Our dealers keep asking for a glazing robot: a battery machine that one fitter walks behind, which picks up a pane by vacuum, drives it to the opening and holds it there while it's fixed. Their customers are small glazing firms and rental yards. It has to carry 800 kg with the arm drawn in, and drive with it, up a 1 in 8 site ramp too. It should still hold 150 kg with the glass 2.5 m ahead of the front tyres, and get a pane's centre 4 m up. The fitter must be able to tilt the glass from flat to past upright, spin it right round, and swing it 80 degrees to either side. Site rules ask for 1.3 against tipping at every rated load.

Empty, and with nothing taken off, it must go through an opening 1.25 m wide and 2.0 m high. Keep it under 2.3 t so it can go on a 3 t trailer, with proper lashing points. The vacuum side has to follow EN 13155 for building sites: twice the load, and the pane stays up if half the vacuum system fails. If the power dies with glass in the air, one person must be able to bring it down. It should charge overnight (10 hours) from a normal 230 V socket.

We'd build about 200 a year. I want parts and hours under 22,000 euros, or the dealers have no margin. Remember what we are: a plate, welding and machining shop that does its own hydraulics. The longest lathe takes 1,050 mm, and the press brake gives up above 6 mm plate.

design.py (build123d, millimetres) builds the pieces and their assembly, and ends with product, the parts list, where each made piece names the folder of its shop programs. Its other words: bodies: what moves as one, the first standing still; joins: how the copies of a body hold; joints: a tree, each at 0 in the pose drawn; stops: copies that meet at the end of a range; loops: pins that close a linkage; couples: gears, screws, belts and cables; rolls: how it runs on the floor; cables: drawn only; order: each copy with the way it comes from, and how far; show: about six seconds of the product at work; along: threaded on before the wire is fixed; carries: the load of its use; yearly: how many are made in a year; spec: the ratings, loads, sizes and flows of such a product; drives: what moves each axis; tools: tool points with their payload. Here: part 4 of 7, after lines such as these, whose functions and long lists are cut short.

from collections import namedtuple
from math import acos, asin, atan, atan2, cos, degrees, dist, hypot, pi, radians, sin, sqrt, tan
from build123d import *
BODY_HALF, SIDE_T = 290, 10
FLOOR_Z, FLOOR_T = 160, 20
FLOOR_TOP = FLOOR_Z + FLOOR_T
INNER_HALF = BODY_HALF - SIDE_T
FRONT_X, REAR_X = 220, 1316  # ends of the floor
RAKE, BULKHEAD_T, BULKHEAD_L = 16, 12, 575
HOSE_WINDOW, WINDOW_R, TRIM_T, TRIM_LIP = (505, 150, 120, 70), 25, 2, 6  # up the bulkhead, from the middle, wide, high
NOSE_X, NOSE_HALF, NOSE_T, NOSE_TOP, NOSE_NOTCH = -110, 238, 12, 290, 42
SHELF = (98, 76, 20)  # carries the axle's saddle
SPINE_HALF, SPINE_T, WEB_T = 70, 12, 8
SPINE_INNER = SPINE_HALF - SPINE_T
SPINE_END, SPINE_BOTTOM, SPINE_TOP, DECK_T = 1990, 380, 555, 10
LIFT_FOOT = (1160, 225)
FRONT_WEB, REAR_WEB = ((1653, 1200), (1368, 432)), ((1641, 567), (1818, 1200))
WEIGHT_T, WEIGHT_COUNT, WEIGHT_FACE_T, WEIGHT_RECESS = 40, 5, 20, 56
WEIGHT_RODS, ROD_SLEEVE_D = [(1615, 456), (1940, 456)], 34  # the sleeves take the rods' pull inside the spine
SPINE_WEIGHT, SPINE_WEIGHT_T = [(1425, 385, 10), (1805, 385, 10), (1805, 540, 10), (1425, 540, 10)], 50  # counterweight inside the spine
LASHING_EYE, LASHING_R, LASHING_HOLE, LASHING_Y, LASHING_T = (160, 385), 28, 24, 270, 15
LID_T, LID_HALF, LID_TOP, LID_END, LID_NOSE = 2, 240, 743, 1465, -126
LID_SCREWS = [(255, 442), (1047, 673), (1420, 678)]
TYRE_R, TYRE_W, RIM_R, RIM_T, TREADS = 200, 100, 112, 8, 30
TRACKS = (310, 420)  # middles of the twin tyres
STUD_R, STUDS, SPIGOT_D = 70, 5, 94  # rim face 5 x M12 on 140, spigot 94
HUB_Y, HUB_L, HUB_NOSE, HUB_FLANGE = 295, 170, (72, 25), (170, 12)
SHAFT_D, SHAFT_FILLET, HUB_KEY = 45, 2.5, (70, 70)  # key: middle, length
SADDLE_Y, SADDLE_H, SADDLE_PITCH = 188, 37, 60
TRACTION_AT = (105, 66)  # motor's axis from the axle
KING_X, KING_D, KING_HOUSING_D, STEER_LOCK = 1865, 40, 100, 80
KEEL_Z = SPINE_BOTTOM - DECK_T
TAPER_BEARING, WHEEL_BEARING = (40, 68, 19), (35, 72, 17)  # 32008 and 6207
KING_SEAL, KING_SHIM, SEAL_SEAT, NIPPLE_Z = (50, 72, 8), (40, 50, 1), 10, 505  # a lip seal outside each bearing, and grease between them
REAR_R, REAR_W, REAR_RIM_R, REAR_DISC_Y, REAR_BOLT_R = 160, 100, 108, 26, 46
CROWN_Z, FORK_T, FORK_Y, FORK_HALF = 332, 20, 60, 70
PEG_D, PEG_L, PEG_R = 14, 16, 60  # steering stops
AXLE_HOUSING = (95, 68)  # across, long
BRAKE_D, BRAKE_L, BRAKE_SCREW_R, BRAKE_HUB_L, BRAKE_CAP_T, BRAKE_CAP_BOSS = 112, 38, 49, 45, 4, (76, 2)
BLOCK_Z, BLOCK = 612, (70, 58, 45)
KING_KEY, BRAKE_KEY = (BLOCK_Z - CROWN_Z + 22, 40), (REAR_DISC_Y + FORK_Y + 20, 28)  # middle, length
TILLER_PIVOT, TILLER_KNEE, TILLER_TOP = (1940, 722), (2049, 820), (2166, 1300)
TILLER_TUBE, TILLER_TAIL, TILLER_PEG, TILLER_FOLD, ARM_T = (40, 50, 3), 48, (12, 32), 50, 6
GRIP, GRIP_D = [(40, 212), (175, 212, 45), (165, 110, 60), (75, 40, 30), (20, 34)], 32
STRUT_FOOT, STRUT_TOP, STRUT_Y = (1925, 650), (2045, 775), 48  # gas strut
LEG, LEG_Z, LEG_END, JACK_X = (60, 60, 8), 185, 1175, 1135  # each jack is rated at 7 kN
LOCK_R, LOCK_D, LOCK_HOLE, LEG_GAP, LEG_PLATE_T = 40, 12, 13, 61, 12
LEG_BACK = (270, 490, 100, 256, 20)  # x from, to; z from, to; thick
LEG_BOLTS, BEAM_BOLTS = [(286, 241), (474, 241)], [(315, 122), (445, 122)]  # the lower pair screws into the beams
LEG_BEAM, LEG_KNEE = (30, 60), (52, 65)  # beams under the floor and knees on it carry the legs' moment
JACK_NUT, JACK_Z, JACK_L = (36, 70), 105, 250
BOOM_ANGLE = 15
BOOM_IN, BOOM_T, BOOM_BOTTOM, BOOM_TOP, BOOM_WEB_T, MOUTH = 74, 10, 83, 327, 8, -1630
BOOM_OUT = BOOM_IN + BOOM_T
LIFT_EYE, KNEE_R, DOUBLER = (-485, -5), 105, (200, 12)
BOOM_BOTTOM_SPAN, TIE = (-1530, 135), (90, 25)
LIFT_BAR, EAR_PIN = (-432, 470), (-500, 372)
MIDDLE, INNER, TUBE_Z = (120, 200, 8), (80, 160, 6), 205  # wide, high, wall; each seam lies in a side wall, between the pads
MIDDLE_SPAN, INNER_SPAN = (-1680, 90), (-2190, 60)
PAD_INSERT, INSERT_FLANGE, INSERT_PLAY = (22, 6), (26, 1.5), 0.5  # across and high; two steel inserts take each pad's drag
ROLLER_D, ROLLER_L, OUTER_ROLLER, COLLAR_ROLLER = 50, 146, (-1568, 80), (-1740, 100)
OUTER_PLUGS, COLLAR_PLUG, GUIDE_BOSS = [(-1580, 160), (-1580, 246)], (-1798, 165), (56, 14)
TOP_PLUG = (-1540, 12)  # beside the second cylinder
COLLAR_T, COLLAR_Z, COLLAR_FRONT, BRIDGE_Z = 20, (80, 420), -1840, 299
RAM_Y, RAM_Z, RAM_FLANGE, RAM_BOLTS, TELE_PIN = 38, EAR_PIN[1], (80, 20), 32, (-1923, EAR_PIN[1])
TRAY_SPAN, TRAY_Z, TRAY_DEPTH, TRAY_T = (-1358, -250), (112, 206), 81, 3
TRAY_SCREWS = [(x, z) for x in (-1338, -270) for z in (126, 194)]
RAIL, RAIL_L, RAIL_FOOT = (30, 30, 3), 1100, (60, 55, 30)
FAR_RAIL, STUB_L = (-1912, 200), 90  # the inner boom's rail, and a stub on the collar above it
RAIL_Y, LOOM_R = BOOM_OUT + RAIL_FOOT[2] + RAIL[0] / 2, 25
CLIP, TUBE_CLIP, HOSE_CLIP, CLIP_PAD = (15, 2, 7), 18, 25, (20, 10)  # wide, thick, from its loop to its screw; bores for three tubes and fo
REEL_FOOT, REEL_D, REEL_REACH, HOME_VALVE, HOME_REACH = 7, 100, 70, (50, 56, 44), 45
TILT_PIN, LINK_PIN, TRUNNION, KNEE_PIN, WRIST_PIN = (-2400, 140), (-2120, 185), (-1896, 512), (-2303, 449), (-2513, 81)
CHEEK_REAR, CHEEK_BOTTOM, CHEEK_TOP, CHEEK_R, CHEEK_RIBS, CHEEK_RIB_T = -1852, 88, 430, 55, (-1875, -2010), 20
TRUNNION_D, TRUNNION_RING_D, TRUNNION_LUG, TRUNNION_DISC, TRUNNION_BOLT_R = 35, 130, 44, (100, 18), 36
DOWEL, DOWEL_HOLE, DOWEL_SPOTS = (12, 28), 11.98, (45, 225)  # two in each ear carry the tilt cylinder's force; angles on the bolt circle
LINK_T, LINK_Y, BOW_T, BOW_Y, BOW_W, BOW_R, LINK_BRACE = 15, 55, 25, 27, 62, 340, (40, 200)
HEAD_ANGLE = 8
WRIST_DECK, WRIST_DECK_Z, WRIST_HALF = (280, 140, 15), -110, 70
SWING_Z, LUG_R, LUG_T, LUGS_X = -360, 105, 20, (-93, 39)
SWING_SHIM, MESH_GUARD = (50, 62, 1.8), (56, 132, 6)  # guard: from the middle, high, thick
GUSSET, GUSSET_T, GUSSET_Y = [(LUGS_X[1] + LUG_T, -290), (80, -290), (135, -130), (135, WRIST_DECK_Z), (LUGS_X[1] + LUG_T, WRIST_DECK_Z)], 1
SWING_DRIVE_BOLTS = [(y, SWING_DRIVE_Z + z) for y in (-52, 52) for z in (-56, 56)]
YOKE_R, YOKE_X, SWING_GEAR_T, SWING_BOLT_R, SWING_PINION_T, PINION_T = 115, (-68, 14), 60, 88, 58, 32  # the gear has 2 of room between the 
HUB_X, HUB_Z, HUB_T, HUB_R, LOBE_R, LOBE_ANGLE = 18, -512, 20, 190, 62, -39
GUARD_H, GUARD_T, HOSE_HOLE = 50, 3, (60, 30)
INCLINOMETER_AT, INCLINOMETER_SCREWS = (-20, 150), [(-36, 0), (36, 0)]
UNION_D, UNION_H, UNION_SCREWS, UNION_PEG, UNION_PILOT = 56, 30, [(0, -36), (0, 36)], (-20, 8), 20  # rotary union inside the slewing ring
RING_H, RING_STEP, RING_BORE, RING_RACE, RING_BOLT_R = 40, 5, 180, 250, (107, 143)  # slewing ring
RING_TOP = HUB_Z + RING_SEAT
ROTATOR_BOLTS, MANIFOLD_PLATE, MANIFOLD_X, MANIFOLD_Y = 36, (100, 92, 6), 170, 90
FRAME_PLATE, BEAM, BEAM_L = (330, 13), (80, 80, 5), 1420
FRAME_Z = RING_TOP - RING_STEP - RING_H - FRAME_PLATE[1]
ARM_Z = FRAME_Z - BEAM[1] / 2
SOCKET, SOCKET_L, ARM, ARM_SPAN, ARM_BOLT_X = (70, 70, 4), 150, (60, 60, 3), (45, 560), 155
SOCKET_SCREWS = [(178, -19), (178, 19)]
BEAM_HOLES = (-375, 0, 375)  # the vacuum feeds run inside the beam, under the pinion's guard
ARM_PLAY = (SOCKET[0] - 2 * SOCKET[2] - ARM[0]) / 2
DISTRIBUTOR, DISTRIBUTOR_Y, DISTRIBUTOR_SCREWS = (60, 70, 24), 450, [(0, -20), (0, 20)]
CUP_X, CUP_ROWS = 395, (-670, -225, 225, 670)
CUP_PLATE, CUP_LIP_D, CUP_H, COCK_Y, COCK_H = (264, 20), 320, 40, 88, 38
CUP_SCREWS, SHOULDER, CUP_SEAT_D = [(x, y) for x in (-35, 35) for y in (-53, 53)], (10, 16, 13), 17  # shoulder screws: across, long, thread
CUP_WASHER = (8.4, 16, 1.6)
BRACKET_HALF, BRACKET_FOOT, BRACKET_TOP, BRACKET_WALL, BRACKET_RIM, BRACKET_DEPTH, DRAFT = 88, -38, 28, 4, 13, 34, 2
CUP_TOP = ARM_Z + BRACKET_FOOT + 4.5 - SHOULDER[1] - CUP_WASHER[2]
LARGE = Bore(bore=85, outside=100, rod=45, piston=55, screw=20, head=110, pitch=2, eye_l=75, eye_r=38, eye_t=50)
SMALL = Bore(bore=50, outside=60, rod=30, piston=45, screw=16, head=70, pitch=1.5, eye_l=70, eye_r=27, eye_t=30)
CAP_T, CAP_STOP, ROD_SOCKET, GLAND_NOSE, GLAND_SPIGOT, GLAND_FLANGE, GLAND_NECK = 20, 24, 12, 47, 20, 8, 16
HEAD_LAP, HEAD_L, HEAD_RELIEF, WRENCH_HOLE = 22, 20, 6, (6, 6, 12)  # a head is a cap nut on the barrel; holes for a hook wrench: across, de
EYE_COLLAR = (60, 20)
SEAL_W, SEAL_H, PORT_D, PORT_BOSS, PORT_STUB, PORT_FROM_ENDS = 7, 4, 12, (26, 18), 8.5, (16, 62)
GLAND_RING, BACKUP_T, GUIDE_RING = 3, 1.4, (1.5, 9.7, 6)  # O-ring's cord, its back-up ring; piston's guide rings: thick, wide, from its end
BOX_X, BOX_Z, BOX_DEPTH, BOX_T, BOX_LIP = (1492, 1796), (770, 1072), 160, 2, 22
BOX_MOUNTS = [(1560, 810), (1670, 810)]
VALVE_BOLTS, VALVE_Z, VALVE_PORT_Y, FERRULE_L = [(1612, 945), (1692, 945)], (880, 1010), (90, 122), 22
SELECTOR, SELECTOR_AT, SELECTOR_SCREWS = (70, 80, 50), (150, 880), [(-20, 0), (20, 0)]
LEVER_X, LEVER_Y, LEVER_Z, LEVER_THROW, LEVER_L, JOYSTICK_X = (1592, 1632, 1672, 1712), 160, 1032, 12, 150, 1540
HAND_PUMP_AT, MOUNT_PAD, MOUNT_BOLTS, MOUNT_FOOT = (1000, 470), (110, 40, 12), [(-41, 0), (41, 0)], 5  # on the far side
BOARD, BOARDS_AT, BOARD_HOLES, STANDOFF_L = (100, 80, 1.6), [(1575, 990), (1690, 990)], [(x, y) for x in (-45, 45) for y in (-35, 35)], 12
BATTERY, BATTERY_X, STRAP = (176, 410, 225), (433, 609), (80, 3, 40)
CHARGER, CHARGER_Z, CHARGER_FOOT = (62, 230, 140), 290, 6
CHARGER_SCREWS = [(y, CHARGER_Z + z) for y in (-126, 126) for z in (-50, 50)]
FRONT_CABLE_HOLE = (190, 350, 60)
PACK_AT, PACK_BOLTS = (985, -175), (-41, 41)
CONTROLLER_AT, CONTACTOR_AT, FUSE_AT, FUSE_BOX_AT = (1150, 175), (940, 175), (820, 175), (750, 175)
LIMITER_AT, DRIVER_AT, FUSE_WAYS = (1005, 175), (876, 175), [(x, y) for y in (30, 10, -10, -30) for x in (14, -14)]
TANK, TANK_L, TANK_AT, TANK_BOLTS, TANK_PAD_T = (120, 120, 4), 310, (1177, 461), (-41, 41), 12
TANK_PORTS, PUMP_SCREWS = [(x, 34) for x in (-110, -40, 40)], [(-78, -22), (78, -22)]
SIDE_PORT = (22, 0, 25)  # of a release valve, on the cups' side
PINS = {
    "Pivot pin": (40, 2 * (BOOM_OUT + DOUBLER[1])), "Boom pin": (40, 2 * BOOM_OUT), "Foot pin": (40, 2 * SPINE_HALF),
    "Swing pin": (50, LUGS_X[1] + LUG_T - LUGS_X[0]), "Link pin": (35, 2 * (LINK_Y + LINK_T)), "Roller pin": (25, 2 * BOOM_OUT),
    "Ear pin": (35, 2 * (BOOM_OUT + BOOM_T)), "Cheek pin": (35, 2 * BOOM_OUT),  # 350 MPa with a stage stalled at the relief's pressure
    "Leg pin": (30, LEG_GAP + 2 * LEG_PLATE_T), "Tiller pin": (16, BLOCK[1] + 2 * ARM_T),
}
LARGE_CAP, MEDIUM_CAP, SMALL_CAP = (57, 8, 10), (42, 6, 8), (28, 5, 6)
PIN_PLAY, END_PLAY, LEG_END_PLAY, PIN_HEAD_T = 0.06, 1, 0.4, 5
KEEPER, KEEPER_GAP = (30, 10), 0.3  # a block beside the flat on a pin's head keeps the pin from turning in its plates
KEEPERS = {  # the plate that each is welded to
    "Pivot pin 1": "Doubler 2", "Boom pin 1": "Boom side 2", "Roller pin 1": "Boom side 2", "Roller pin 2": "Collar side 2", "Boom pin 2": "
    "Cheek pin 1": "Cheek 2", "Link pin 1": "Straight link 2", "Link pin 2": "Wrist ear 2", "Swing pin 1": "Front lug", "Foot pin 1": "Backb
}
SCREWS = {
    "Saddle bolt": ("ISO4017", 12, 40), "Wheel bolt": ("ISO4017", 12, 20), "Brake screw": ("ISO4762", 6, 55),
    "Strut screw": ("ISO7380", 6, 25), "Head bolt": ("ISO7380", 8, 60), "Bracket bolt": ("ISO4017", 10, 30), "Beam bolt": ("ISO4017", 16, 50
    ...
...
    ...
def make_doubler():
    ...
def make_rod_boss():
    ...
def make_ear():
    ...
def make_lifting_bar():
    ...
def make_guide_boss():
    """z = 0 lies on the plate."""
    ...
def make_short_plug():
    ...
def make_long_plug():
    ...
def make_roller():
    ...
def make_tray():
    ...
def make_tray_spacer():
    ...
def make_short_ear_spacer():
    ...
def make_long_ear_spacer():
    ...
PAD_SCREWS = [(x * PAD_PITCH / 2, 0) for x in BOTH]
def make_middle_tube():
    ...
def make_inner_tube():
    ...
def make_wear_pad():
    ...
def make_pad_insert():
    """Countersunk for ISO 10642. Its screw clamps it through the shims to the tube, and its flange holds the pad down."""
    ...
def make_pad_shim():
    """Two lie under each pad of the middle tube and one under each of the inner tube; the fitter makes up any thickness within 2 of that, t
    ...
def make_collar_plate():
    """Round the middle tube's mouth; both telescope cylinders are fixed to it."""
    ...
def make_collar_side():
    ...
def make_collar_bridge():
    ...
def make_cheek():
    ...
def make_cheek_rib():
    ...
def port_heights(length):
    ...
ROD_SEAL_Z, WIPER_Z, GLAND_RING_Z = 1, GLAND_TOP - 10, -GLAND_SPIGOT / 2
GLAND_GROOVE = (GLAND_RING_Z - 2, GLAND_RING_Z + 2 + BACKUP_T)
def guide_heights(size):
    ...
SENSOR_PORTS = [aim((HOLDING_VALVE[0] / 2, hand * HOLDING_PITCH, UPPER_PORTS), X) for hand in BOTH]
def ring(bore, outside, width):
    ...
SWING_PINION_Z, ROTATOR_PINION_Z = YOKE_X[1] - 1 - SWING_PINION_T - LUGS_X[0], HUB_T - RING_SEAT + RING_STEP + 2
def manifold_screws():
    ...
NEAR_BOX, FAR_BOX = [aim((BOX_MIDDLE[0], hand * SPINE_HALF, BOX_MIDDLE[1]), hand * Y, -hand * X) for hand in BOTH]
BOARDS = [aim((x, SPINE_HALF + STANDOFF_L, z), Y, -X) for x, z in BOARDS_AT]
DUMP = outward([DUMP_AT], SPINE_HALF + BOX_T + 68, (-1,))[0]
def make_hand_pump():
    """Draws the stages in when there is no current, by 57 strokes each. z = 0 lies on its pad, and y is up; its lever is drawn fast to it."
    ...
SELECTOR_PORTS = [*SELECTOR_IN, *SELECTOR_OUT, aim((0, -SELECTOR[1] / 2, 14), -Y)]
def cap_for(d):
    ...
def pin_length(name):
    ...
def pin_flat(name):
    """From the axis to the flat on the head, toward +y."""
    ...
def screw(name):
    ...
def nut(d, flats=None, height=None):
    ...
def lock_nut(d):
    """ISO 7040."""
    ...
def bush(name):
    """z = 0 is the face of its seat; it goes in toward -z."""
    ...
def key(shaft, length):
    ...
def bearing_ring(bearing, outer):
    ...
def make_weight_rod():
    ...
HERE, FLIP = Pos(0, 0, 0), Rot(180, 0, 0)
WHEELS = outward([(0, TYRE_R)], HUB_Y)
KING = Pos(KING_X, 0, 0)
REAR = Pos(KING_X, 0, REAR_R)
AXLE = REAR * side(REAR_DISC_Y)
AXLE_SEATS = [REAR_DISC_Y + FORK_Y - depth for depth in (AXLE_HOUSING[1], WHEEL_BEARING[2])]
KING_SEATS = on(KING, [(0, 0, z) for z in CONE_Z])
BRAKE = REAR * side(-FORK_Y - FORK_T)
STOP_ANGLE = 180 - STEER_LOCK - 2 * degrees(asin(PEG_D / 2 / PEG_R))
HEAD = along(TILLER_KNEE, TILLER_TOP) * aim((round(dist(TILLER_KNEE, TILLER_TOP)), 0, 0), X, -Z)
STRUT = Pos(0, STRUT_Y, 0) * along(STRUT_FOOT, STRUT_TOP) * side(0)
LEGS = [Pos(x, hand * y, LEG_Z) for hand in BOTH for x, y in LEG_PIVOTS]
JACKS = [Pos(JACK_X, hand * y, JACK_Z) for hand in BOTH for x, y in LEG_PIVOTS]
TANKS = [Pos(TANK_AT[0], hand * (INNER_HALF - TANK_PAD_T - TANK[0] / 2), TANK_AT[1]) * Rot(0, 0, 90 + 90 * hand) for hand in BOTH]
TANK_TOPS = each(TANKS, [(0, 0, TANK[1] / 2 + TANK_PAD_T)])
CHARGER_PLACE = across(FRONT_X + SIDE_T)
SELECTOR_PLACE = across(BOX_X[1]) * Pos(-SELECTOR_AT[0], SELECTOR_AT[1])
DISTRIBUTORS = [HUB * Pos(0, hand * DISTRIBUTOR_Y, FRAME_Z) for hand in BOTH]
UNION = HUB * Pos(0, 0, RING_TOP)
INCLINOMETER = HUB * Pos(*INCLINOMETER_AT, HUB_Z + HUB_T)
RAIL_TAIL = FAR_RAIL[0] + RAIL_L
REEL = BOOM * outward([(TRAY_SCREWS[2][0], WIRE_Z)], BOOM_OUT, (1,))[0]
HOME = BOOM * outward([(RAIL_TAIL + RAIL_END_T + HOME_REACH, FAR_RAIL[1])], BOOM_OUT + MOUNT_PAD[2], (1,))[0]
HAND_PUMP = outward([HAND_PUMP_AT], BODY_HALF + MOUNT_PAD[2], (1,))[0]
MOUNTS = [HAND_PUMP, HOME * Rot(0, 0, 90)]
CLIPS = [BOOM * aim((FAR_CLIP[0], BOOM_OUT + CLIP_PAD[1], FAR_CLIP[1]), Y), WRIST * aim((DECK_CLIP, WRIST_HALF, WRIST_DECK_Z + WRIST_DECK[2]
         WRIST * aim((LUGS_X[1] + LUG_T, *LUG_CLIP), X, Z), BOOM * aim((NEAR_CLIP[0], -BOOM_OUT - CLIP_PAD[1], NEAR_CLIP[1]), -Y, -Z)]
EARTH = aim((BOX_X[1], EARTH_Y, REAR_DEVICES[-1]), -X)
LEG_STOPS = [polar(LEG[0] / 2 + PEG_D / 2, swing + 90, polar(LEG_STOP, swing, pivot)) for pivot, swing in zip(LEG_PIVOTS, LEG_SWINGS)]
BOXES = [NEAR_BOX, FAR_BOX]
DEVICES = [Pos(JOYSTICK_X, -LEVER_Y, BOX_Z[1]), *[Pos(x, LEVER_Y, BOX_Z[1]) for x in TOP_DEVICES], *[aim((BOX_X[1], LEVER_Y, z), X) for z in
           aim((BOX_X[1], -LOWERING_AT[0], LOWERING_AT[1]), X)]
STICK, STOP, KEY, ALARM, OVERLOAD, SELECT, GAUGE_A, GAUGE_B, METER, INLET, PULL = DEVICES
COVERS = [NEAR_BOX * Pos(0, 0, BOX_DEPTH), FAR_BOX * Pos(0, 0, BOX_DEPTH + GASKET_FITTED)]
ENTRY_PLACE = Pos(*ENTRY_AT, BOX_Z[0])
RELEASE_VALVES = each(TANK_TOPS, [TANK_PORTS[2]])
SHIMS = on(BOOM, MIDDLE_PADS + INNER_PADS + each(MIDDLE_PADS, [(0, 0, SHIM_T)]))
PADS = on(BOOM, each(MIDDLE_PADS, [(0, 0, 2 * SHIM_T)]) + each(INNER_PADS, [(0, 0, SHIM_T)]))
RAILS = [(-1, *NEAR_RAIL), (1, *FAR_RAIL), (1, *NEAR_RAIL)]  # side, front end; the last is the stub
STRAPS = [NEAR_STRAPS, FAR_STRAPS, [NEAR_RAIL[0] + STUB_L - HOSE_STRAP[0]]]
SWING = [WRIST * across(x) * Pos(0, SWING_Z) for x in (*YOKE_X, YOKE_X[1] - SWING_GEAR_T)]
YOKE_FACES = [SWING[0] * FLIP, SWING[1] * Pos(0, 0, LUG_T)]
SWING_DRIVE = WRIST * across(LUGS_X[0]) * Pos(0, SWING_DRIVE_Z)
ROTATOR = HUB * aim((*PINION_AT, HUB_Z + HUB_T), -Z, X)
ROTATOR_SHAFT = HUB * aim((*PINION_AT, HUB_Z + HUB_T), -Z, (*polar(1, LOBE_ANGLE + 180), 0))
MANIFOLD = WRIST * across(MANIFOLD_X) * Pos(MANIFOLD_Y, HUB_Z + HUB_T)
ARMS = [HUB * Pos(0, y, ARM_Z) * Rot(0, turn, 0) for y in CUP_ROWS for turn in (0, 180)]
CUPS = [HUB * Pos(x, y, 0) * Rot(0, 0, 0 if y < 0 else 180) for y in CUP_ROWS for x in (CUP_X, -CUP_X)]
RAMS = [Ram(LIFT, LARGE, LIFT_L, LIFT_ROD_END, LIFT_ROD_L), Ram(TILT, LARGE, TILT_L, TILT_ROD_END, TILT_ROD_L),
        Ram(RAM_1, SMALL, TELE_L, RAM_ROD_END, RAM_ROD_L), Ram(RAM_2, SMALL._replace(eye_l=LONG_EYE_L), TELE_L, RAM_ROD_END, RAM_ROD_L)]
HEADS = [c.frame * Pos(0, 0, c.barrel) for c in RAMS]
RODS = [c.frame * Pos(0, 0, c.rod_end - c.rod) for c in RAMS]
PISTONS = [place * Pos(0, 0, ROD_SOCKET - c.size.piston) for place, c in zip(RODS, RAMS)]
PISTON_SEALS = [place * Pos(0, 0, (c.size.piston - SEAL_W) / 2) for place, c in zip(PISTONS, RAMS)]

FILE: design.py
PISTON_SCREWS = [place * aim((0, 0, c.size.screw + 1), -Z) for place, c in zip(PISTONS, RAMS)]
FOOT_EYES = [c.frame * aim((0, -c.size.eye_t / 2, -CAP_T - c.size.eye_l), Y) for c in RAMS]
ROD_EYES = [c.frame * aim((0, c.size.eye_t / 2, c.rod_end + c.size.eye_l), -Y) for c in RAMS]
PORTS = [c.frame * aim((c.size.outside / 2, 0, z), X, way) for c in RAMS for z, way in zip(port_heights(c.barrel), (Z, -Z))]
FITTINGS = each(PORTS, [(0, 0, PORT_BOSS[1])])


def pin_places(name, frame, *spots):
    """Heads on the far side, caps on the near side."""
    return on(frame, [aim((x, PINS[name][1] / 2, z), -Y) for x, z in spots])


PLACES = {
    "Pivot pin": pin_places("Pivot pin", BOOM, (0, 0)),
    "Boom pin": pin_places("Boom pin", BOOM, LIFT_EYE, TILT_PIN, LINK_PIN),
    "Foot pin": pin_places("Foot pin", HERE, LIFT_FOOT),
    "Swing pin": [WRIST * across(LUGS_X[0]) * Pos(0, SWING_Z)],
    "Link pin": [place * Rot(0, 0, flat - 90) for place, flat in zip(pin_places("Link pin", BOOM, KNEE_PIN, WRIST_PIN), (heading(KNEE_PIN, LINK_PIN), BOOM_ANGLE - HEAD_ANGLE - 90))],
    "Roller pin": pin_places("Roller pin", BOOM, OUTER_ROLLER, COLLAR_ROLLER),
    "Ear pin": pin_places("Ear pin", BOOM, EAR_PIN), "Cheek pin": pin_places("Cheek pin", BOOM, TELE_PIN),
    "Leg pin": each(LEGS, [aim((0, 0, PINS["Leg pin"][1] / 2), -Z)]),
    "Tiller pin": pin_places("Tiller pin", HERE, TILLER_PIVOT),
}
PLACES["Pin keeper"] = [PLACES[name][int(k) - 1] * Pos(0, pin_flat(name) + KEEPER_GAP + KEEPER[1] / 2, -PIN_HEAD_T) for name, _, k in (copy.rpartition(" ") for copy in KEEPERS)]
# Each cap, by the copy whose end it closes
CAPS = {"Large": {}, "Medium": {}, "Small": {}}
for name, (d, _) in PINS.items():
    for k, place in enumerate(PLACES[name], 1):
        CAPS[{LARGE_CAP: "Large", MEDIUM_CAP: "Medium", SMALL_CAP: "Small"}[cap_for(d)]][f"{name}-{k}"] = place * Pos(0, 0, pin_length(name))
CAPS["Large"] |= {"Half shaft-1": WHEELS[0] * Pos(0, 0, HUB_L), "Half shaft-2": WHEELS[1] * Pos(0, 0, HUB_L), "Kingpin-1": KING * Pos(0, 0, BLOCK_Z + BLOCK[2]),
                  "Swing shaft-1": SWING_DRIVE * Pos(0, 0, SWING_PINION_Z + SWING_PINION_T)}
CAPS["Medium"] |= {"Rear axle-1": AXLE * Pos(0, 0, REAR_DISC_Y + FORK_Y + BRAKE_HUB_L), "Rotator shaft-1": ROTATOR_SHAFT * Pos(0, 0, ROTATOR_PINION_Z + PINION_T)}
for size, (_, t, _) in zip(CAPS, (LARGE_CAP, MEDIUM_CAP, SMALL_CAP)):
    PLACES |= {f"{size} cap": list(CAPS[size].values()), f"{size} cap screw": each(CAPS[size].values(), [(0, 0, t)])}

BULKHEAD = along((REAR_X, FLOOR_TOP), (rake_x(LID_TOP), LID_TOP))
BULKHEADS = [BULKHEAD * Pos(0, 0, BULKHEAD_T) * FLIP, BULKHEAD]
WEIGHT_Y = SPINE_HALF + WEIGHT_COUNT * WEIGHT_T
PLACES |= {
    # Chassis and lid
    "Floor": [Pos(0, 0, FLOOR_Z)],
    "Side": pair(INNER_HALF, SIDE_T),
    "Front wall": [across(FRONT_X)],
    "Bulkhead": BULKHEADS, "Window trim": each(BULKHEADS, [HOSE_WINDOW[:2]]), "Wall grommet": [across(FRONT_X) * Pos(*FRONT_CABLE_HOLE[:2])],
    "Nose plate": pair(NOSE_HALF - NOSE_T, NOSE_T),
    "Bumper": [across(NOSE_X - NOSE_T) * Pos(0, (FLOOR_Z + NOSE_TOP) / 2)],
    "Axle shelf": [Pos(0, hand * SADDLE_Y, TYRE_R + SADDLE_H) for hand in BOTH],
    "Backbone": pair(SPINE_INNER, SPINE_T),
    "Front web": [along(*FRONT_WEB)],
    "Rear web": [along(*REAR_WEB)],
    "Spine end": [along((SPINE_END, SPINE_BOTTOM), (SPINE_END, SPINE_TOP))],
    "Deck": [Pos(0, 0, SPINE_TOP - DECK_T)],
    "Keel": [Pos(0, 0, KEEL_Z)],
    "Pivot boss": on(BOOM, [side(SPINE_HALF)]) + on(WRIST, [side(WRIST_HALF)]),
    "Boss bush": on(BOOM, outward([(0, 0)], SPINE_HALF)) + on(WRIST, outward([(0, 0)], WRIST_HALF)),
    "Foot boss": outward([LIFT_FOOT], LARGE.eye_t / 2 + 0.5),
    "Kingpin housing": [KING * Pos(0, 0, KEEL_Z)], "Grease nipple": [KING * aim((KING_HOUSING_D / 2, 0, NIPPLE_Z), X)],
    "Stop peg": on(KING, [*[(*polar(PEG_R, hand * STOP_ANGLE), KEEL_Z - PEG_L) for hand in BOTH], (-PEG_R, 0, CROWN_Z + FORK_T)]),
    "Battery stop": [Pos(sum(BATTERY_X) / 2, hand * (BATTERY[1] / 2 + 10.5), FLOOR_TOP) for hand in BOTH],
    "Rod sleeve": outward(WEIGHT_RODS, -SPINE_INNER, (1,)),
    "Weight plate": [pair(SPINE_HALF + k * WEIGHT_T, WEIGHT_T)[far] for far in (0, 1) for k in range(WEIGHT_COUNT)],
    "Weight face": pair(WEIGHT_Y, WEIGHT_FACE_T), "Spine weight": pair(SPINE_INNER - SPINE_WEIGHT_T, SPINE_WEIGHT_T),
    "Lashing eye": pair(LASHING_Y, LASHING_T), "Rear eye": pair(SPINE_HALF - LASHING_T, LASHING_T),
    "Mount pad": each(MOUNTS, [(0, 0, -MOUNT_PAD[2])]), "Mount bolt": each(MOUNTS, [(*spot, MOUNT_FOOT) for spot in MOUNT_BOLTS]), "Hand pump": [HAND_PUMP],
    "Weight rod": outward(WEIGHT_RODS, BODY_HALF, (-1,)),
    "Weight nut": outward(WEIGHT_RODS, WEIGHT_Y),
    "Lid top": [HERE], "Near bevel": [HERE], "Far bevel": [HERE],
    "Lid lip": pair(BODY_HALF, LID_T),
    "Lid cheek": pair(LID_HALF, LID_T),
    "Lid screw": outward(LID_SCREWS, BODY_HALF + LID_T),
    # Front axle
    "Transaxle": [Pos(0, 0, TYRE_R)],
    "Traction motor": [aim((TRACTION_AT[0], -50, TYRE_R + TRACTION_AT[1]), Y, -X)],
    "Half shaft": WHEELS,
    "Saddle bolt": on(Pos(0, 0, TYRE_R + SHELF[2]), saddle_spots()),
    "Hub key": each(WHEELS, [key_plane(SHAFT_D, HUB_KEY[0]).location]),
    "Wheel hub": WHEELS,
    "Hub flange": each(WHEELS, [(0, 0, TRACKS[0] + RIM_T / 2 - HUB_Y), (0, 0, TRACKS[1] - RIM_T / 2 - HUB_FLANGE[1] - HUB_Y)]),
    "Rim": each(WHEELS, [(0, 0, y - HUB_Y) for y in TRACKS]),
    "Tyre": each(WHEELS, [(0, 0, y - HUB_Y) for y in TRACKS]),
    "Wheel bolt": each(WHEELS, [aim((*spot, y + hand * RIM_T / 2 - HUB_Y), hand * Z) for y, hand in zip(TRACKS, BOTH) for spot in circle_of(STUD_R, STUDS)])
    + on(AXLE, [aim((*spot, -RIM_T), -Z) for spot in circle_of(REAR_BOLT_R, STUDS)]),
    # Steering, rear wheel and tiller
    "Taper cup": KING_SEATS, "Taper cone": KING_SEATS,
    "Cone spacer": [KING_SEATS[0] * Pos(0, 0, TAPER_BEARING[2])], "Kingpin shim": [KING_SEATS[1] * Pos(0, 0, -KING_SHIM[2])],
    "Kingpin seal": on(KING, [(0, 0, KEEL_Z), (0, 0, SPINE_TOP - KING_SEAL[2])]),
    "Crown": [KING * Pos(0, 0, CROWN_Z)], "Kingpin": [KING * Pos(0, 0, CROWN_Z)],
    "Fork arm": [REAR * side(-FORK_Y)],
    "Axle housing": [REAR * side(AXLE_HOUSING[1] - FORK_Y)],
    "Wheel bearing outer": on(AXLE, [(0, 0, z) for z in AXLE_SEATS]), "Wheel bearing inner": on(AXLE, [(0, 0, z) for z in AXLE_SEATS]),
    "Bearing spacer": [AXLE * Pos(0, 0, AXLE_SEATS[0] + WHEEL_BEARING[2])],
    "Rear axle": [AXLE], "Rear rim": [REAR * side(0)], "Rear tyre": [REAR * side(0)],
    "Brake": [BRAKE], "Brake rotor": [REAR * side(-FORK_Y)], "Brake cap": [BRAKE * Pos(0, 0, BRAKE_L)],
    "Brake screw": on(BRAKE, [(*spot, BRAKE_L + BRAKE_CAP_T) for spot in circle_of(BRAKE_SCREW_R, 6, 30)]),
    "Small key": [AXLE * key_plane(30, BRAKE_KEY[0]).location],
    "Kingpin key": [KING * key_plane(KING_D, CROWN_Z + KING_KEY[0]).location],
    "Kingpin spacer": [KING * Pos(0, 0, SPINE_TOP - SEAL_SEAT)], "Boot": [KING * Pos(0, 0, SPINE_TOP)],
    "Steering block": [KING * Pos(0, 0, BLOCK_Z)],
    "Steering arm": pair(BLOCK[1] / 2, ARM_T),
    "Tiller crank": [along(TILLER_PIVOT, TILLER_KNEE) * aim((0, 0, 0), X, Z)],
    "Tiller tube": [along(TILLER_KNEE, TILLER_TOP) * aim((0, 0, 0), X, Z)],
    "Tiller bush": outward([TILLER_PIVOT], TILLER_TUBE[1] / 2),
    "Tiller stop": outward([TILLER_STOP], -35, (1,)),
    "Strut lug": [side(STRUT_Y - 13)],
    "Strut bush": outward([STRUT_FOOT, STRUT_TOP], STRUT_Y - 13, (1,)),
    "Strut screw": outward([STRUT_FOOT, STRUT_TOP], STRUT_Y + 5.2, (1,)),
    "Strut tube": [STRUT], "Strut rod": [STRUT * Pos(dist(STRUT_FOOT, STRUT_TOP), 0, 0)],
    "Tiller head": [HEAD], "Belly button": [HEAD * Pos(0, 0, 268)],
    "Butterfly": on(HEAD, [(0, -138.5, GRIP[0][1]), (0, 0, GRIP[0][1])]),
    "Head bolt": on(HEAD, outward([(0, -25)], TILLER_TUBE[1] / 2, (1,))), "Head nut": on(HEAD, outward([(0, -25)], TILLER_TUBE[1] / 2, (-1,))),
    # Legs
    "Leg back": pair(BODY_HALF, LEG_BACK[4]),
    "Leg plate": [Pos(0, 0, z + LEG_PLATE_T) * FLIP if hand < 0 else Pos(0, 0, z) for hand in BOTH for z in (LEG_Z - LEG_GAP / 2 - LEG_PLATE_T, LEG_Z + LEG_GAP / 2)],
    "Leg stop": [Pos(x, hand * y, LEG_Z - LEG_GAP / 2) for hand in BOTH for x, y in LEG_STOPS],
    "Bracket bolt": outward(LEG_BOLTS, BODY_HALF + LEG_BACK[4]), "Beam bolt": outward(BEAM_BOLTS, BODY_HALF + LEG_BACK[4]),
    "Leg beam": outward([(x, FLOOR_Z) for x, _ in BEAM_BOLTS], -BODY_HALF, (1,)),
    "Leg knee": [aim((x + hand * LEG_BEAM[0] / 2, hand * INNER_HALF, FLOOR_TOP), -hand * X, -hand * Y) for hand in BOTH for x, _ in BEAM_BOLTS],
    "Outer leg": LEGS[::2], "Inner leg": LEGS[1::2],
    "Leg end": each(JACKS, [Pos(0, 0, LEG_Z - JACK_Z) * across(LEG_END - JACK_X)]),
    "Leg root": LEGS,
    "Jack nut": each(JACKS, [(0, 0, LEG_Z - JACK_NUT[1] / 2 - JACK_Z)]),
    "Lock pin": each(LEGS, [(LOCK_R, 0, PINS["Leg pin"][1] / 2)]),
    "Jack screw": JACKS, "Handwheel": each(JACKS, [(0, 0, JACK_L - 14)]), "Handwheel screw": each(JACKS, [(0, 0, JACK_L + 2)]),
    # Outer boom
    "Boom side": on(BOOM, pair(BOOM_IN, BOOM_T)),
    "Boom top": on(BOOM, [(0, 0, BOOM_TOP - BOOM_WEB_T)]), "Boom bottom": on(BOOM, [(0, 0, BOOM_BOTTOM)]), "Boom tail": [BOOM],
    "Mouth tie": on(BOOM, [(BOOM_BOTTOM_SPAN[0], 0, BOOM_BOTTOM - TIE[1])]),
    "Doubler": on(BOOM, pair(BOOM_OUT, DOUBLER[1])),
    "Rod boss": on(BOOM, outward([LIFT_EYE], LARGE.eye_t / 2 + 0.5)),
    "Ear": on(BOOM, pair(BOOM_OUT, BOOM_T)), "Lifting bar": on(BOOM, outward([LIFT_BAR], -BOOM_OUT, (1,))),
    "Guide boss": on(BOOM, [*outward(OUTER_PLUGS, BOOM_OUT), (*TOP_PLUG, BOOM_TOP), *outward([COLLAR_PLUG], BOOM_OUT), (COLLAR_PLUG[0], 0, BRIDGE_Z + BOOM_WEB_T)]),
    "Short plug": on(BOOM, [*outward(OUTER_PLUGS, MIDDLE[0] / 2 + 0.2), (*TOP_PLUG, TUBE_Z + MIDDLE[1] / 2 + 0.2), (COLLAR_PLUG[0], 0, TUBE_Z + INNER[1] / 2 + 0.2)]),
    "Long plug": on(BOOM, outward([COLLAR_PLUG], INNER[0] / 2 + 0.2)),
    "Roller": on(BOOM, outward([OUTER_ROLLER, COLLAR_ROLLER], -ROLLER_L / 2, (1,))),
    "Roller bush": on(BOOM, outward([OUTER_ROLLER], ROLLER_L / 2) + outward([COLLAR_ROLLER], ROLLER_L / 2)),
    "Tray": [BOOM], "Tray spacer": on(BOOM, outward(TRAY_SCREWS, BOOM_OUT, (-1,))), "Tray screw": on(BOOM, outward(TRAY_SCREWS, BOOM_OUT + TRAY_DEPTH, (-1,))),
    "Short ear spacer": on(BOOM, outward([EAR_PIN], -BOOM_OUT, (-1,))), "Long ear spacer": on(BOOM, outward([EAR_PIN], -BOOM_OUT, (1,))),
    # Telescope
    "Middle tube": [BOOM], "Inner tube": [BOOM], "Pad shim": SHIMS, "Wear pad": PADS,
    "Pad insert": each(PADS, PAD_SCREWS), "Pad screw": each(PADS, [(*spot, PAD_INSERT[1]) for spot in PAD_SCREWS]),
    "Collar plate": [BOOM * across(MIDDLE_SPAN[0])], "Collar side": on(BOOM, pair(BOOM_IN, BOOM_T)), "Collar bridge": on(BOOM, [(0, 0, BRIDGE_Z)]),
    "Cheek": on(BOOM, pair(BOOM_IN, BOOM_T)), "Cheek rib": on(BOOM, [across(x) for x in CHEEK_RIBS]),
    "Rail foot": [BOOM * outward([(x + RAIL_FOOT[0] / 2, z + (RAIL[1] - RAIL_FOOT[1]) / 2)], BOOM_OUT, (hand,))[0] for hand, x, z in RAILS],
    "Hose rail": on(BOOM, [(x, hand * RAIL_Y, z) for hand, x, z in RAILS[:2]]), "Hose stub": on(BOOM, [(x, hand * RAIL_Y, z) for hand, x, z in RAILS[2:]]),
    "Hose strap": [BOOM * across(x) * Pos(hand * RAIL_Y, z) for (hand, _, z), spots in zip(RAILS, STRAPS) for x in spots],
    "Rail end": [BOOM * across(RAIL_TAIL) * Pos(RAIL_Y, FAR_RAIL[1])], "Reel": [REEL], "Home valve": [HOME],
    "Clip pad": each(CLIPS[::3], [(0, 0, -CLIP_PAD[1])]), "Tube clip": CLIPS[:3], "Hose clip": CLIPS[3:], "Clip screw": each(CLIPS, [(0, 0, CLIP[1])]),
    "Link boss": on(BOOM, outward([LINK_PIN], 0.5 - LINK_Y, (1,))),
    "Short cheek spacer": on(BOOM, outward([TELE_PIN], -BOOM_IN, (1,))), "Long cheek spacer": on(BOOM, outward([TELE_PIN], -BOOM_IN, (-1,))),
    "Trunnion ear": on(BOOM, pair(BOOM_OUT, BOOM_T)),
    "Trunnion disc": on(BOOM, [place * Rot(0, 0, turn) for place, turn in zip(outward([TRUNNION], BOOM_OUT - TRUNNION_DISC[1]), (0, 90))]),
    "Trunnion bush": on(BOOM, outward([TRUNNION], BOOM_OUT)),
    "Trunnion dowel": on(BOOM, outward([polar(TRUNNION_BOLT_R, angle, TRUNNION) for angle in DOWEL_SPOTS], BOOM_OUT + BOOM_T - DOWEL[1])),
    "Trunnion screw": on(BOOM, outward([polar(TRUNNION_BOLT_R, 90 * k, TRUNNION) for k in range(4)], BOOM_OUT + BOOM_T)),
    # Cylinders, in the order lift, tilt, first stage, second stage
    "Lift barrel": [LIFT], "Tilt barrel": [TILT], "Ram barrel": [RAM_1, RAM_2],
    "Large end cap": [LIFT, TILT], "Small end cap": [RAM_1, RAM_2],
    "Lift head": HEADS[:1], "Trunnion head": HEADS[1:2], "Ram head": HEADS[2:],
    "Large gland": HEADS[:2], "Small gland": HEADS[2:],
    "Large O-ring": each(HEADS[:2], [(0, 0, GLAND_RING_Z)]), "Small O-ring": each(HEADS[2:], [(0, 0, GLAND_RING_Z)]),
    "Large back-up ring": each(HEADS[:2], [(0, 0, GLAND_GROOVE[1] - BACKUP_T)]), "Small back-up ring": each(HEADS[2:], [(0, 0, GLAND_GROOVE[1] - BACKUP_T)]),
    "Large guide ring": each(PISTONS[:2], [(0, 0, z + 0.1) for z in guide_heights(LARGE)]), "Small guide ring": each(PISTONS[2:], [(0, 0, z + 0.1) for z in guide_heights(SMALL)]),
    "Large rod seal": each(HEADS[:2], [(0, 0, ROD_SEAL_Z)]), "Small rod seal": each(HEADS[2:], [(0, 0, ROD_SEAL_Z)]),
    "Large wiper": each(HEADS[:2], [(0, 0, WIPER_Z)]), "Small wiper": each(HEADS[2:], [(0, 0, WIPER_Z)]),
    "Large piston": PISTONS[:2], "Small piston": PISTONS[2:],
    "Large piston seal": PISTON_SEALS[:2], "Small piston seal": PISTON_SEALS[2:],
    "Large rod ring": each(RODS[:2], [(0, 0, ROD_SOCKET / 2 + 1)]), "Small rod ring": each(RODS[2:], [(0, 0, ROD_SOCKET / 2 + 1)]),
    "Large piston screw": PISTON_SCREWS[:2], "Small piston screw": PISTON_SCREWS[2:],
    "Lift rod": RODS[:1], "Tilt rod": RODS[1:2], "First rod": RODS[2:3], "Second rod": RODS[3:],
    "Lift eye": [FOOT_EYES[0], ROD_EYES[0]], "Tilt eye": [ROD_EYES[1]], "Ram eye": [FOOT_EYES[2]], "Long eye": [ROD_EYES[3]],
    "Eye bush": each([FOOT_EYES[0], ROD_EYES[0]], [(0, 0, LARGE.eye_t)]), "Knee bush": [ROD_EYES[1] * Pos(0, 0, LARGE.eye_t)],
    "Eye collar": [TILT * Pos(0, 0, TILT_ROD_END - EYE_COLLAR[1])],
    "Ram flange": [HEADS[3] * Pos(0, 0, -HEAD_LAP - RAM_FLANGE[1])],
    "Ram screw": on(HEADS[3], [aim((*spot, -HEAD_LAP - RAM_FLANGE[1]), -Z) for spot in square_of(RAM_BOLTS)]),
    "Rod bolt": [BOOM * aim((MIDDLE_SPAN[0], RAM_Y, RAM_Z), -X)],
    "Port boss": PORTS,
    "Lift valve": FITTINGS[:1], "Load sensor": on(FITTINGS[0], SENSOR_PORTS),
    "Holding valve": [FITTINGS[k] for k in (3, 4, 6)], "Elbow": [FITTINGS[k] for k in (1, 2, 5, 7)],
    # Links and wrist
    "Straight link": each(on(BOOM, pair(LINK_Y, LINK_T)), [Pos(*LINK_PIN) * Rot(0, 0, heading(LINK_PIN, KNEE_PIN))]),
    "Link bush": on(BOOM, outward([LINK_PIN], LINK_Y + LINK_T)),
    "Link brace": on(BOOM, outward([polar(LINK_BRACE[1], heading(LINK_PIN, KNEE_PIN), LINK_PIN)], -LINK_Y, (1,))),
    "Bow link": on(BOOM, pair(BOW_Y, BOW_T)), "Bow tube": on(BOOM, outward([WRIST_PIN], -BOW_Y, (1,))),
    "Bow bush": on(BOOM, outward([KNEE_PIN, WRIST_PIN], BOW_Y + BOW_T)),
    "Wrist ear": on(WRIST, pair(WRIST_HALF - LINK_T, LINK_T)), "Wrist deck": on(WRIST, [(0, 0, WRIST_DECK_Z)]),
    "Front lug": [WRIST * across(LUGS_X[0])], "Rear lug": [WRIST * across(LUGS_X[1])], "Gusset": on(WRIST, pair(GUSSET_Y, GUSSET_T)),
    "Mesh guard": on(WRIST, pair(MESH_GUARD[0], MESH_GUARD[2])),
    "Swing drive": [SWING_DRIVE], "Swing shaft": [SWING_DRIVE], "Swing pinion": [SWING_DRIVE * Pos(0, 0, SWING_PINION_Z)],
    "Drive screw": on(WRIST, [aim((LUGS_X[0] - 18, y, z), -X) for y, z in SWING_DRIVE_BOLTS]),
    "Front yoke": SWING[:1], "Rear yoke": SWING[1:2], "Swing gear": SWING[2:],
    "Yoke bush": YOKE_FACES, "Swing shim": each(YOKE_FACES, [(0, 0, BUSHES["Yoke bush"][4])]),
    "Gear screw": on(SWING[1], [(*spot, LUG_T) for spot in circle_of(SWING_BOLT_R, 6)]),
    "Hub plate": on(HUB, [(0, 0, HUB_Z)]), "Ring guard": on(HUB, [(0, 0, HUB_Z - GUARD_H)]), "Guard floor": on(HUB, [(0, 0, HUB_Z - GUARD_H)]),
    "Hub grommet": [UNION * Pos(HOSE_HOLE[0], 0)], "Union housing": [UNION], "Union spindle": [UNION], "Inclinometer": [INCLINOMETER],
    "Manifold plate": [MANIFOLD], "Manifold": [MANIFOLD], "Manifold screw": on(MANIFOLD, [(*spot, MANIFOLD_PLATE[2]) for spot in manifold_screws()]),
    "Rotator": [ROTATOR], "Rotator shaft": [ROTATOR_SHAFT], "Rotator pinion": [ROTATOR_SHAFT * Pos(0, 0, ROTATOR_PINION_Z)],
    "Rotator screw": on(ROTATOR, [aim((*spot, -10), -Z) for spot in square_of(ROTATOR_BOLTS)]),
    "Slewing inner": on(HUB, [(0, 0, RING_TOP - RING_H)]), "Slewing outer": on(HUB, [(0, 0, RING_TOP - RING_H - RING_STEP)]),
    "Inner ring screw": on(HUB, [aim((*spot, RING_TOP - RING_H), -Z) for spot in circle_of(RING_BOLT_R[0], 8, 22.5)]),
    "Outer ring screw": on(HUB, [aim((*spot, FRAME_Z), -Z) for spot in circle_of(RING_BOLT_R[1], 8, 22.5)]),
    # Frame and cups
    "Frame plate": on(HUB, [(0, 0, FRAME_Z)]), "Beam": on(HUB, [(0, 0, ARM_Z)]), "Beam end": on(HUB, outward([(0, ARM_Z)], BEAM_L / 2)),
    "Socket": each(ARMS, [(0, -ARM_PLAY, 0)]), "Arm": ARMS, "Arm plug": each(ARMS, [across(ARM_SPAN[1])]),
    "Socket screw": each(ARMS, outward(SOCKET_SCREWS, ARM[0] / 2 + SCREWS["Socket screw"][2], (-1,))),
    "Beam grommet": on(HUB, [aim((BEAM[0] / 2 - BEAM[2], y, ARM_Z), X) for y in BEAM_HOLES]),
    "Distributor": DISTRIBUTORS, "Distributor screw": each(DISTRIBUTORS, [(*spot, DISTRIBUTOR[2]) for spot in DISTRIBUTOR_SCREWS]),
    "Arm sleeve": each(ARMS, outward([(ARM_BOLT_X, 0), (CUP_X, 0)], -ARM[0] / 2, (1,))),
    "Clamp screw": each(ARMS, outward([(ARM_BOLT_X, 0)], ARM[0] / 2, (-1,))),
    "Arm bolt": each(CUPS, outward([(0, ARM_Z)], ARM[0] / 2 + BRACKET_WALL, (-1,))),
    "Arm nut": each(ARMS, outward([(ARM_BOLT_X, 0)], ARM[0] / 2 + SOCKET[2], (1,))) + each(CUPS, outward([(0, ARM_Z)], ARM[0] / 2 + BRACKET_WALL, (1,))),
    "Cup bracket": each(CUPS, outward([(0, ARM_Z)], ARM[0] / 2)),
    "Cup plate": each(CUPS, [(0, 0, CUP_TOP - CUP_PLATE[1])]), "Cup lip": each(CUPS, [(0, 0, CUP_TOP - CUP_PLATE[1])]),
    "Cup washer": each(CUPS, [(*spot, CUP_TOP) for spot in CUP_SCREWS]),
    "Cup spring": each(CUPS, [(*spot, CUP_TOP + CUP_WASHER[2]) for spot in CUP_SCREWS]),
    "Cup screw": each(CUPS, [(*spot, CUP_TOP + CUP_WASHER[2]) for spot in CUP_SCREWS]),
    "Cock": each(CUPS, [(0, COCK_Y, CUP_TOP)]), "Cock knob": each(CUPS, [(0, COCK_Y, CUP_TOP)]),
    # Boxes
    "Valve box": [NEAR_BOX], "Electric box": [FAR_BOX], "Box cover": COVERS, "Box gasket": [FAR_BOX * Pos(0, 0, BOX_DEPTH)],
    "Box roof": [Pos(0, 0, BOX_Z[1] - BOX_T)], "Box floor": [Pos(0, 0, BOX_Z[0])], "Entry plate": [ENTRY_PLACE],
    "Box lip": on(FAR_BOX, [(0, hand * (BOX_H / 2 - BOX_T - BOX_LIP / 2), BOX_DEPTH - BOX_T) for hand in BOTH]),
    "Clinch nut": each(BOXES, [aim((*spot, BOX_DEPTH - BOX_T), -Z) for spot in COVER_SCREWS]),
    "Cover screw": each(COVERS, [(*spot, BOX_T) for spot in COVER_SCREWS]),
    "Box screw": outward(BOX_MOUNTS, SPINE_HALF + BOX_T) + outward(VALVE_BOLTS, SPINE_HALF + BOX_T, (1,)),
    "Valve bank": [HERE], "Dump valve": [DUMP], "Valve screw": outward(VALVE_BOLTS, SPINE_HALF + BOX_T + 68, (-1,)),
    "Lever": [Pos(x, -LEVER_Y, LEVER_Z) for x in LEVER_X], "Knob": [Pos(x, -LEVER_Y, LEVER_Z + LEVER_L) for x in LEVER_X],
    "Joystick": [STICK], "Stop button": [STOP], "Key switch": [KEY], "Alarm lamp": [ALARM], "Overload lamp": [OVERLOAD], "Grip switch": [SELECT], "Gauge": [GAUGE_A, GAUGE_B],
    "Battery meter": [METER], "Mains inlet": [INLET], "Lowering knob": [PULL], "Earth stud": [EARTH], "Earth nut": [EARTH * Pos(0, 0, BOX_T)],
    "Selector": [SELECTOR_PLACE], "Hose union": on(SELECTOR_PLACE, SELECTOR_PORTS),
    "Panel nut": each(DEVICES, [aim((0, 0, -BOX_T), -Z)]),

    "Relay board": BOARDS, "Standoff": each(BOARDS, [(*spot, -STANDOFF_L) for spot in BOARD_HOLES]),
    "Board screw": each(BOARDS, [(*spot, BOARD[2]) for spot in BOARD_HOLES]),
    # Under the lid
    "Battery": [Pos(x, 0, FLOOR_TOP) for x in BATTERY_X], "Battery strap": [Pos(0, 0, FLOOR_TOP)],
    "Strap bolt": [Pos(*spot, FLOOR_TOP + STRAP[1]) for spot in strap_bolts()],
    "Charger": [CHARGER_PLACE * Pos(0, CHARGER_Z)],
    "Power pack": [Pos(*PACK_AT, FLOOR_TOP)], "Pack bolt": [aim((PACK_AT[0] + x, PACK_AT[1], FLOOR_Z), -Z) for x in PACK_BOLTS],
    "Controller": [Pos(*CONTROLLER_AT, FLOOR_TOP)], "Contactor": [Pos(*CONTACTOR_AT, FLOOR_TOP)], "Fuse": [Pos(*FUSE_AT, FLOOR_TOP)], "Fuse box": [Pos(*FUSE_BOX_AT, FLOOR_TOP)],
    "Load limiter": [Pos(*LIMITER_AT, FLOOR_TOP)], "Rotator driver": [Pos(*DRIVER_AT, FLOOR_TOP)],
    "Unit screw": [Pos(*spot, FLOOR_TOP + 4) for spot in floor_unit_screws()] + on(CHARGER_PLACE, [(*spot, CHARGER_FOOT) for spot in CHARGER_SCREWS])
    + each(TANK_TOPS, [(*spot, 5) for spot in PUMP_SCREWS]) + on(SELECTOR_PLACE, [aim((*spot, -BOX_T), -Z) for spot in SELECTOR_SCREWS])
    + on(BOOM, outward(TRAY_SCREWS[2:], BOOM_OUT + REEL_FOOT, (1,))) + on(UNION, [aim((*spot, -4), -Z) for spot in UNION_SCREWS]) + on(INCLINOMETER, [(*spot, 4) for spot in INCLINOMETER_SCREWS]),
    "Tank": TANKS, "Tank end": each(TANKS, [aim((hand * TANK_L / 2, 0, 0), hand * X) for hand in BOTH]),
    "Tank pad": each(TANKS, [side(-TANK[0] / 2)]), "Port strip": each(TANKS, [(0, 0, TANK[1] / 2)]), "Pump pad": each(TANKS, [(0, 0, TANK[1] / 2)]),
    "Tank bolt": outward([(TANK_AT[0] + x, TANK_AT[1]) for x in TANK_BOLTS], BODY_HALF),
    "Vacuum pump": each(TANK_TOPS, [(0, PUMP_SCREWS[0][1], 0)]),
    "Filter": each(TANK_TOPS, [TANK_PORTS[0]]), "Release valve": RELEASE_VALVES,
    "Vacuum switch": each(TANK_TOPS, [TANK_PORTS[1]]) + each(RELEASE_VALVES, [aim(SIDE_PORT, X)]),
}


def copies(name, piece):
    return [place * piece for place in PLACES[name]]


if __name__ == "__main__":
    assembly = Compound(children=[
        *copies("Floor", make_floor()),  # Floor
        *copies("Side", make_side()),  # Side
        *copies("Front wall", make_front_wall()),  # Front wall
        *copies("Bulkhead", make_bulkhead()),  # Bulkhead
        *copies("Window trim", make_window_trim()),  # Window trim
        *copies("Wall grommet", make_wall_grommet()),  # Wall grommet
        *copies("Nose plate", make_nose_plate()),  # Nose plate
        *copies("Bumper", make_bumper()),  # Bumper
        *copies("Axle shelf", make_axle_shelf()),  # Axle shelf
        *copies("Backbone", make_backbone()),  # Backbone
        *copies("Front web", make_front_web()),  # Front web
        *copies("Rear web", make_rear_web()),  # Rear web
        *copies("Spine end", make_spine_end()),  # Spine end
        *copies("Deck", make_deck()),  # Deck
        *copies("Keel", make_keel()),  # Keel
        *copies("Pivot boss", make_pivot_boss()),  # Pivot boss
        *copies("Boss bush", bush("Boss bush")),  # Boss bush
        *copies("Foot boss", make_foot_boss()),  # Foot boss
        *copies("Kingpin housing", make_kingpin_housing()),  # Kingpin housing
        *copies("Grease nipple", make_grease_nipple()),  # Grease nipple
        *copies("Stop peg", make_stop_peg()),  # Stop peg
        *copies("Battery stop", make_battery_stop()),  # Battery stop
        *copies("Rod sleeve", make_rod_sleeve()),  # Rod sleeve
        *copies("Weight plate", make_weight_plate()),  # Weight plate
        *copies("Weight face", make_weight_face()),  # Weight face
        *copies("Spine weight", make_spine_weight()),  # Spine weight
        *copies("Lashing eye", make_lashing_eye()),  # Lashing eye
        *copies("Rear eye", make_rear_eye()),  # Rear eye
        *copies("Mount pad", make_mount_pad()),  # Mount pad
        *copies("Mount bolt", screw("Mount bolt")),  # Mount bolt
        *copies("Hand pump", make_hand_pump()),  # Hand pump
        *copies("Weight rod", make_weight_rod()),  # Weight rod
        *copies("Weight nut", nut(20)),  # Weight nut
        *copies("Lid top", make_lid_top()),  # Lid top
        *copies("Near bevel", make_near_bevel()),  # Near bevel
        *copies("Far bevel", make_far_bevel()),  # Far bevel
        *copies("Lid lip", make_lid_lip()),  # Lid lip
        *copies("Lid cheek", make_lid_cheek()),  # Lid cheek
        *copies("Lid screw", screw("Lid screw")),  # Lid screw
        *copies("Transaxle", make_transaxle()),  # Transaxle
        *copies("Traction motor", make_traction_motor()),  # Traction motor
        *copies("Half shaft", make_half_shaft()),  # Half shaft
        *copies("Saddle bolt", screw("Saddle bolt")),  # Saddle bolt
        *copies("Hub key", key(SHAFT_D, HUB_KEY[1])),  # Hub key
        *copies("Wheel hub", make_wheel_hub()),  # Wheel hub
        *copies("Hub flange", make_hub_flange()),  # Hub flange
        *copies("Rim", make_rim()),  # Rim
        *copies("Tyre", make_tyre()),  # Tyre
        *copies("Wheel bolt", screw("Wheel bolt")),  # Wheel bolt
        *copies("Taper cup", bearing_ring(TAPER_BEARING, outer=True)),  # Taper cup
        *copies("Taper cone", bearing_ring(TAPER_BEARING, outer=False)),  # Taper cone
        *copies("Cone spacer", make_cone_spacer()),  # Cone spacer
        *copies("Kingpin shim", ring(*KING_SHIM)),  # Kingpin shim
        *copies("Kingpin seal", make_kingpin_seal()),  # Kingpin seal
        *copies("Crown", make_crown()),  # Crown
        *copies("Kingpin", make_kingpin()),  # Kingpin
        *copies("Fork arm", make_fork_arm()),  # Fork arm
        *copies("Axle housing", make_axle_housing()),  # Axle housing
        *copies("Wheel bearing outer", bearing_ring(WHEEL_BEARING, outer=True)),  # Wheel bearing outer
        *copies("Wheel bearing inner", bearing_ring(WHEEL_BEARING, outer=False)),  # Wheel bearing inner
        *copies("Bearing spacer", make_bearing_spacer()),  # Bearing spacer
        *copies("Rear axle", make_rear_axle()),  # Rear axle
        *copies("Rear rim", make_rear_rim()),  # Rear rim
        *copies("Rear tyre", make_rear_tyre()),  # Rear tyre
        *copies("Brake", make_brake()),  # Brake
        *copies("Brake rotor", make_brake_rotor()),  # Brake rotor
        *copies("Brake cap", make_brake_cap()),  # Brake cap
        *copies("Brake screw", screw("Brake screw")),  # Brake screw
        *copies("Small key", key(30, BRAKE_KEY[1])),  # Small key
        *copies("Kingpin key", key(KING_D, KING_KEY[1])),  # Kingpin key
        *copies("Kingpin spacer", make_kingpin_spacer()),  # Kingpin spacer
        *copies("Boot", make_boot()),  # Boot
        *copies("Steering block", make_steering_block()),  # Steering block
        *copies("Steering arm", make_steering_arm()),  # Steering arm
        *copies("Tiller crank", make_tiller_crank()),  # Tiller crank
        *copies("Tiller tube", make_tiller_tube()),  # Tiller tube
        *copies("Tiller bush", bush("Tiller bush")),  # Tiller bush
        *copies("Tiller stop", ring(7, TILLER_PEG[0], 70)),  # Tiller stop
        *copies("Strut lug", make_strut_lug()),  # Strut lug
        *copies("Strut bush", make_strut_bush()),  # Strut bush
        *copies("Strut screw", screw("Strut screw")),  # Strut screw
        *copies("Strut tube", make_strut_tube()),  # Strut tube
        *copies("Strut rod", make_strut_rod()),  # Strut rod
        *copies("Tiller head", make_tiller_head()),  # Tiller head
        *copies("Belly button", make_belly_button()),  # Belly button
        *copies("Butterfly", make_butterfly()),  # Butterfly
        *copies("Head bolt", screw("Head bolt")),  # Head bolt
        *copies("Head nut", lock_nut(8)),  # Head nut
        *copies("Leg back", make_leg_back()),  # Leg back
        *copies("Leg plate", make_leg_plate()),  # Leg plate
        *copies("Leg stop", make_leg_stop()),  # Leg stop
        *copies("Bracket bolt", screw("Bracket bolt")),  # Bracket bolt
        *copies("Beam bolt", screw("Beam bolt")),  # Beam bolt
        *copies("Leg beam", make_leg_beam()),  # Leg beam
        *copies("Leg knee", make_leg_knee()),  # Leg knee
        *copies("Outer leg", make_outer_leg()),  # Outer leg
        *copies("Inner leg", make_inner_leg()),  # Inner leg
        *copies("Leg end", make_leg_end()),  # Leg end
        *copies("Leg root", make_leg_root()),  # Leg root
        *copies("Jack nut", make_jack_nut()),  # Jack nut
        *copies("Lock pin", make_lock_pin()),  # Lock pin
        *copies("Jack screw", make_jack_screw()),  # Jack screw
        *copies("Handwheel", make_handwheel()),  # Handwheel
        *copies("Handwheel screw", screw("Handwheel screw")),  # Handwheel screw
        *copies("Boom side", make_boom_side()),  # Boom side
        *copies("Boom top", make_boom_top()),  # Boom top
        *copies("Boom bottom", make_boom_bottom()),  # Boom bottom
        *copies("Boom tail", make_boom_tail()),  # Boom tail
        *copies("Mouth tie", make_mouth_tie()),  # Mouth tie
        *copies("Doubler", make_doubler()),  # Doubler
        *copies("Rod boss", make_rod_boss()),  # Rod boss
        *copies("Ear", make_ear()),  # Ear
        *copies("Lifting bar", make_lifting_bar()),  # Lifting bar
        *copies("Guide boss", make_guide_boss()),  # Guide boss
        *copies("Short plug", make_short_plug()),  # Short plug
        *copies("Long plug", make_long_plug()),  # Long plug
        *copies("Roller", make_roller()),  # Roller
        *copies("Roller bush", bush("Roller bush")),  # Roller bush
        *copies("Tray", make_tray()),  # Tray
        *copies("Tray spacer", make_tray_spacer()),  # Tray spacer
        *copies("Tray screw", screw("Tray screw")),  # Tray screw
        *copies("Short ear spacer", make_short_ear_spacer()),  # Short ear spacer
        *copies("Long ear spacer", make_long_ear_spacer()),  # Long ear spacer
        *copies("Middle tube", make_middle_tube()),  # Middle tube
        *copies("Inner tube", make_inner_tube()),  # Inner tube
        *copies("Pad shim", make_pad_shim()),  # Pad shim
        *copies("Wear pad", make_wear_pad()),  # Wear pad
        *copies("Pad insert", make_pad_insert()),  # Pad insert
        *copies("Pad screw", screw("Pad screw")),  # Pad screw
        *copies("Collar plate", make_collar_plate()),  # Collar plate
        *copies("Collar side", make_collar_side()),  # Collar side
        *copies("Collar bridge", make_collar_bridge()),  # Collar bridge
        *copies("Cheek", make_cheek()),  # Cheek
        *copies("Cheek rib", make_cheek_rib()),  # Cheek rib
